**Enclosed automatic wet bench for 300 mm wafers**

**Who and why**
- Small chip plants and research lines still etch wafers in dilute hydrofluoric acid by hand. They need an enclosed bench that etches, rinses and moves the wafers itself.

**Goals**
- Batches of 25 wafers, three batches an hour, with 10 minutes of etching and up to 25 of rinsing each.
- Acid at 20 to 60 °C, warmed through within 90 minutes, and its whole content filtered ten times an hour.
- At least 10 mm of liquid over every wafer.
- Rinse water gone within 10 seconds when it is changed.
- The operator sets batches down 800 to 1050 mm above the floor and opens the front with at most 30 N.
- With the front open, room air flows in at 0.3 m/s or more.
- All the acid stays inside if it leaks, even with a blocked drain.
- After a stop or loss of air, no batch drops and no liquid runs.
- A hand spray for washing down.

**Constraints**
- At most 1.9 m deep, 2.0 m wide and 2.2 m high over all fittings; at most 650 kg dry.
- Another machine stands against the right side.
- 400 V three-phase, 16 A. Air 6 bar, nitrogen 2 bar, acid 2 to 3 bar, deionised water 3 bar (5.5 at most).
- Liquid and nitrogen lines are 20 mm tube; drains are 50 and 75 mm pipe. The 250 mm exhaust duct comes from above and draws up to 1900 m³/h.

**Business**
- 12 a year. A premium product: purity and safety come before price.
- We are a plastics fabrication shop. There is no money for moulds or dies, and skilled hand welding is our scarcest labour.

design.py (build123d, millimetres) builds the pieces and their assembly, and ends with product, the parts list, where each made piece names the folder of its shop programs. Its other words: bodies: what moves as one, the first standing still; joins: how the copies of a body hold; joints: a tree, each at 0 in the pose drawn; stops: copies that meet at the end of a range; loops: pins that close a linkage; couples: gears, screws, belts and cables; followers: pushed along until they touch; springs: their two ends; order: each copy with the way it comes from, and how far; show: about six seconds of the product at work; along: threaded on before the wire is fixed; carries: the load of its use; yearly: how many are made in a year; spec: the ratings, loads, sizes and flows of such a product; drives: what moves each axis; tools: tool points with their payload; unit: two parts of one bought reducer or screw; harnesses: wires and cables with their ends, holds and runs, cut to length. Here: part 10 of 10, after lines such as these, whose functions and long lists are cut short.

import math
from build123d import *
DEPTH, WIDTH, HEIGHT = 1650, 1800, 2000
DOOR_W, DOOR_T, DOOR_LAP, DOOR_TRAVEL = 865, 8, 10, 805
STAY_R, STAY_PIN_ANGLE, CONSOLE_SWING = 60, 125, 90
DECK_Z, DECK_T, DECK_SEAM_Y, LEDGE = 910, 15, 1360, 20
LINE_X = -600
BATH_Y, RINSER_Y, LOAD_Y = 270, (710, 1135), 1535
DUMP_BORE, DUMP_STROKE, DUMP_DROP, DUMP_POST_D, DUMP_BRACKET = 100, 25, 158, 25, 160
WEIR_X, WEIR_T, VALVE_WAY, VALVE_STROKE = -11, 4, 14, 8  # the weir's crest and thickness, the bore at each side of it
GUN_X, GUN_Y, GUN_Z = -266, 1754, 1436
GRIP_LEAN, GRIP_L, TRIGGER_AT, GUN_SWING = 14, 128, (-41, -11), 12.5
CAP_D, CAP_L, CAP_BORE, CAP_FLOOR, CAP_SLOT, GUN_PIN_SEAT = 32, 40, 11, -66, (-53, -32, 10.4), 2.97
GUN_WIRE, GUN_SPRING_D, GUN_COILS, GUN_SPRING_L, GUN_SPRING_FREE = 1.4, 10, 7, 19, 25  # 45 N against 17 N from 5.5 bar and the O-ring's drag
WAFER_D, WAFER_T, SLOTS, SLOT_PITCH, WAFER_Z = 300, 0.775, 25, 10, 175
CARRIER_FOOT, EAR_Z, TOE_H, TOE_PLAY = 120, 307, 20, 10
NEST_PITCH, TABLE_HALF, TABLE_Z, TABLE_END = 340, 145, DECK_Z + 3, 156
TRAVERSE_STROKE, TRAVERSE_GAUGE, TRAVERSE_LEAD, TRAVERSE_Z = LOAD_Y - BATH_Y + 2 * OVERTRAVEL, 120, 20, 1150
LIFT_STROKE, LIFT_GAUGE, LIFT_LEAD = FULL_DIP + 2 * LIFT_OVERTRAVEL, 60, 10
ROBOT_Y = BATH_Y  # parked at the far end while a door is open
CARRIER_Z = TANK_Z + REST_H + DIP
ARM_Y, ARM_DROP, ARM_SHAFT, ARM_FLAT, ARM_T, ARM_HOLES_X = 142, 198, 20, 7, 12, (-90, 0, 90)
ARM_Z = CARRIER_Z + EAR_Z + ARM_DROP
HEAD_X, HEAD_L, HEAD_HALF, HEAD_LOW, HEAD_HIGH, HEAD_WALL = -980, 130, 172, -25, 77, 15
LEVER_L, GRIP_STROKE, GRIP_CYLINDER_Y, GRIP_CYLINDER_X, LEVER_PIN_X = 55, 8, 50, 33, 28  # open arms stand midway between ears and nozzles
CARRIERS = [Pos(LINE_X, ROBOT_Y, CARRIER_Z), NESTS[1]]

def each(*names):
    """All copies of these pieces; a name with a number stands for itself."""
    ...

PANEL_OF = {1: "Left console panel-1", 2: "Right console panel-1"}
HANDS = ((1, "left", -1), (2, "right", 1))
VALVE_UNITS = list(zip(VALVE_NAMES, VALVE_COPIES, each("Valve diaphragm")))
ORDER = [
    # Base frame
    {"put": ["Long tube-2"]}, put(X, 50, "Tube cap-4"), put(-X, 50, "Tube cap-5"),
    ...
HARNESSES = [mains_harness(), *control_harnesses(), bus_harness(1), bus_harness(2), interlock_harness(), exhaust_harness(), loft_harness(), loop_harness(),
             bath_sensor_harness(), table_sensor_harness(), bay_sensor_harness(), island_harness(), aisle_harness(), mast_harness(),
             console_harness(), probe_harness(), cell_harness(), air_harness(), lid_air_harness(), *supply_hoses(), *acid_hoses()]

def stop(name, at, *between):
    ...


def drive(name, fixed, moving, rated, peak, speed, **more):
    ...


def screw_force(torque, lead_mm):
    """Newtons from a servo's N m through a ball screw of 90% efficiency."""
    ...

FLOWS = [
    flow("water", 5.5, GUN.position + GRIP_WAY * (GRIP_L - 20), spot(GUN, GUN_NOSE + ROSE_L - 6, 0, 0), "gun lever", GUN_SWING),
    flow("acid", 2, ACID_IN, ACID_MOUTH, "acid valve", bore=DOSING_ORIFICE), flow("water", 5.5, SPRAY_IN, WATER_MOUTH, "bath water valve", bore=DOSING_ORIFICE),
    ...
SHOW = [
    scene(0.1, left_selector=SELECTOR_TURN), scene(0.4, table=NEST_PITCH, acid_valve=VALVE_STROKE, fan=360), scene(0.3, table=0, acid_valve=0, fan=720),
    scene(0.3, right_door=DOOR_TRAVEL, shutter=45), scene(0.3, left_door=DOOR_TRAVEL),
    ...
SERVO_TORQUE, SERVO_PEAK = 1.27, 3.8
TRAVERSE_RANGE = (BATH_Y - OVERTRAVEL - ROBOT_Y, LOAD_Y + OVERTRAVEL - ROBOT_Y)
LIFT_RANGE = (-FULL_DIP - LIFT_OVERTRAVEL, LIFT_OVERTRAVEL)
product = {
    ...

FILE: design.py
    "stops": [
        stop("traverse", TRAVERSE_RANGE[0], "Carriage riser-2", "Axis buffer-1"), stop("traverse", TRAVERSE_RANGE[1], "Carriage riser-2", "Axis buffer-2"),
        stop("lift", LIFT_RANGE[1], "Carriage riser-4", "Axis buffer-3"), stop("lift", LIFT_RANGE[0], "Carriage riser-4", "Axis buffer-4"),
        stop("table", 0, "Table lug-1", "Load deck-1"), stop("table", NEST_PITCH, "Table lug-1", "Load deck-1"),
        stop("right door", 0, "Sliding door-2", "Bow handle-1"), stop("right door", DOOR_TRAVEL, "Sliding door-2", "Door stop-2"),
        stop("left door", 0, "Sliding door-1", "Door stop-1"), stop("left door", DOOR_TRAVEL, "Bow handle-1", "Sliding door-2"),
        stop("lid", 0, "Bath lid-1", "Bath top frame-1"), stop("gun lever", 0, "Gun lever-1", "Gun cap-1"), stop("gun lever", GUN_SWING, "Gun lever-1", "Gun body-1"),
        stop("carrier", 0, "Carrier end-1", "Chuck arm-1"), stop("carrier", TOE_PLAY, "Carrier end-1", "Chuck arm-1"),
        *[stop(f"{hand} dump", 0, f"Dump flap-{k}", f"Rinser floor-{k}") for k, hand, _ in HANDS],
        *[stop(f"{hand} dump", DUMP_STROKE, f"Dump cylinder rod-{k}", f"Dump cylinder-{k}") for k, hand, _ in HANDS],
        *[stop(name, at, diaphragm, valve) for name, valve, diaphragm in VALVE_UNITS for at in (0, VALVE_STROKE)],
        *[stop(f"{hand} console", 0, PANEL_OF[k], f"Console seal-{k}") for k, hand, _ in HANDS],
        *[stop(f"{hand} console", CONSOLE_SWING, f"Console stay-{k}", f"Stay screw-{k}") for k, hand, _ in HANDS],
        stop("cabinet door", 0, "Cabinet door-1", "Cabinet gasket-1"), stop("cabinet door", 180, "Hinge moving leaf-5", "Hinge fixed leaf-5"),
    ],
    "couples": [{"follows": f"{name.lower()} screw", "drive": name.lower(), "ratio": -360 / lead_mm, "between": [f"{name} screw-1", f"{name} nut-1"], "unit": True}
                for name, lead_mm in (("Traverse", TRAVERSE_LEAD), ("Lift", LIFT_LEAD))],
    "loops": [{"between": [f"{hand} arm", f"{hand} grip"], "type": "slot", "at": [HEAD_X + GRIP_CYLINDER_X + 12, ROBOT_Y + s * ARM_Y, ARM_Z + LEVER_L],
               "axis": [1, 0, 0], "along": [0, 0, 1]} for _, hand, s in HANDS],
    "followers": [{"joint": "gun poppet", "between": ["Gun poppet-1", "Gun lever-1"], "toward": -1}],
    "springs": [{"copy": "Gun spring-1", "from": ["cabinet", [GUN_X + CAP_FLOOR, GUN_Y, GUN_Z]], "to": ["gun poppet", [GUN_X + CAP_FLOOR + GUN_SPRING_L, GUN_Y, GUN_Z]]}],
    "drives": [
        drive("traverse", "Traverse motor-1", "Traverse motor shaft-1", screw_force(SERVO_TORQUE, TRAVERSE_LEAD), screw_force(SERVO_PEAK, TRAVERSE_LEAD), 400),
        drive("lift", "Lift motor-1", "Lift motor shaft-1", screw_force(SERVO_TORQUE, LIFT_LEAD), screw_force(SERVO_PEAK, LIFT_LEAD), 250, brake=True),
        *[drive(f"{hand} grip", f"Grip cylinder-{k}", f"Grip cylinder rod-{k}", 115, 130, 30) for k, hand, _ in HANDS],  # 141 N from 6 bar, less its spring
        drive("table", "Table cylinder-1", "Table cylinder rod-1", 245, 295, 150),
        drive("lid", "Lid actuator-1", "Lid actuator shaft-1", 24, 24, 45),
        *[drive(f"{hand} dump", f"Dump cylinder-{k}", f"Dump cylinder rod-{k}", 650, 750, 100) for k, hand, _ in HANDS],  # opening: 1057 N, less its spring
        drive("shutter", "Shutter actuator-1", "Shutter actuator hub-1", 5, 5, 3, brake=True),
        drive("fan", "Fan filter unit-1", "Fan wheel-1", 0.8, 1.2, 7800),
        drive("pump", "Pump-1", "Pump impeller-1", 0.2, 0.3, 28200),
        *[drive(name, valve, diaphragm, 360, 360, 40) for name, valve, diaphragm in VALVE_UNITS],  # 6 bar on the piston, less its spring
        *[drive(f"{hand} bolt", f"Door lock-{k}", f"Door lock bolt-{k}", 4, 8, 100) for k, hand, _ in HANDS],
    ],
    "tools": [{"on": "Head housing-1", "at": [LINE_X, ROBOT_Y, CARRIER_Z + EAR_Z], "payload_kg": 8},
              {"on": "Load table-1", "at": [LINE_X, LOAD_Y, TABLE_Z + DECK_T], "payload_kg": 16}],
    "order": ORDER,
    "harnesses": HARNESSES,
    "show": SHOW,
    "carries": [{"on": [floor], "newtons": 560} for floor in each("Bath floor", "Rinser floor")],  # a full tank with a loaded carrier
    "spec": {
        "size": [DEPTH + 70, WIDTH, HEIGHT],  # over handles and rear fittings
        "grams": 580000,
        "wafer": WAFER_D, "bar": 5.5, "range_c": [20, 60], "volts": 400, "watts": 4500, "meets": ["HF"],
        "hot": {"Inline heater-1": 70},  # its thermostat's setting
        "flows": FLOWS,
        "loads": [{"in": copy, "bar": 5.5} for copy in each("Gun body", "Long manifold")],
        "work": [{"drive": "gun lever", "by": "finger", "out": "gun poppet", "travel": 2.5, "newtons": 35}],
        "wetted": each("Bath floor", "Bath side", "Bath end", "Overflow floor", "Overflow side", "Overflow front", "Overflow rear", "Diffuser", "Diffuser bar",
                       "Bath guide", "Loop stub", "Heater pipe", "Loop drain line",
                       "Suction pipe", "Link pipe", "Return pipe", "Fill line", "Bath drain line", "Acid pipe", "Dosing orifice", "Carrier end", "Carrier comb", "Chuck arm"),
        "mates": [["Carrier comb-7", "wafer slots 300", list(CARRIERS[1].position + (-SLOT_PITCH * (SLOTS // 2), 0, WAFER_Z)), [1, 0, 0]],
                  ["Wafer-1", "wafer 300"], ["Fan filter unit-1", "FFU"], ["Gun body-1", "1/4 NPT"]],
    },
}
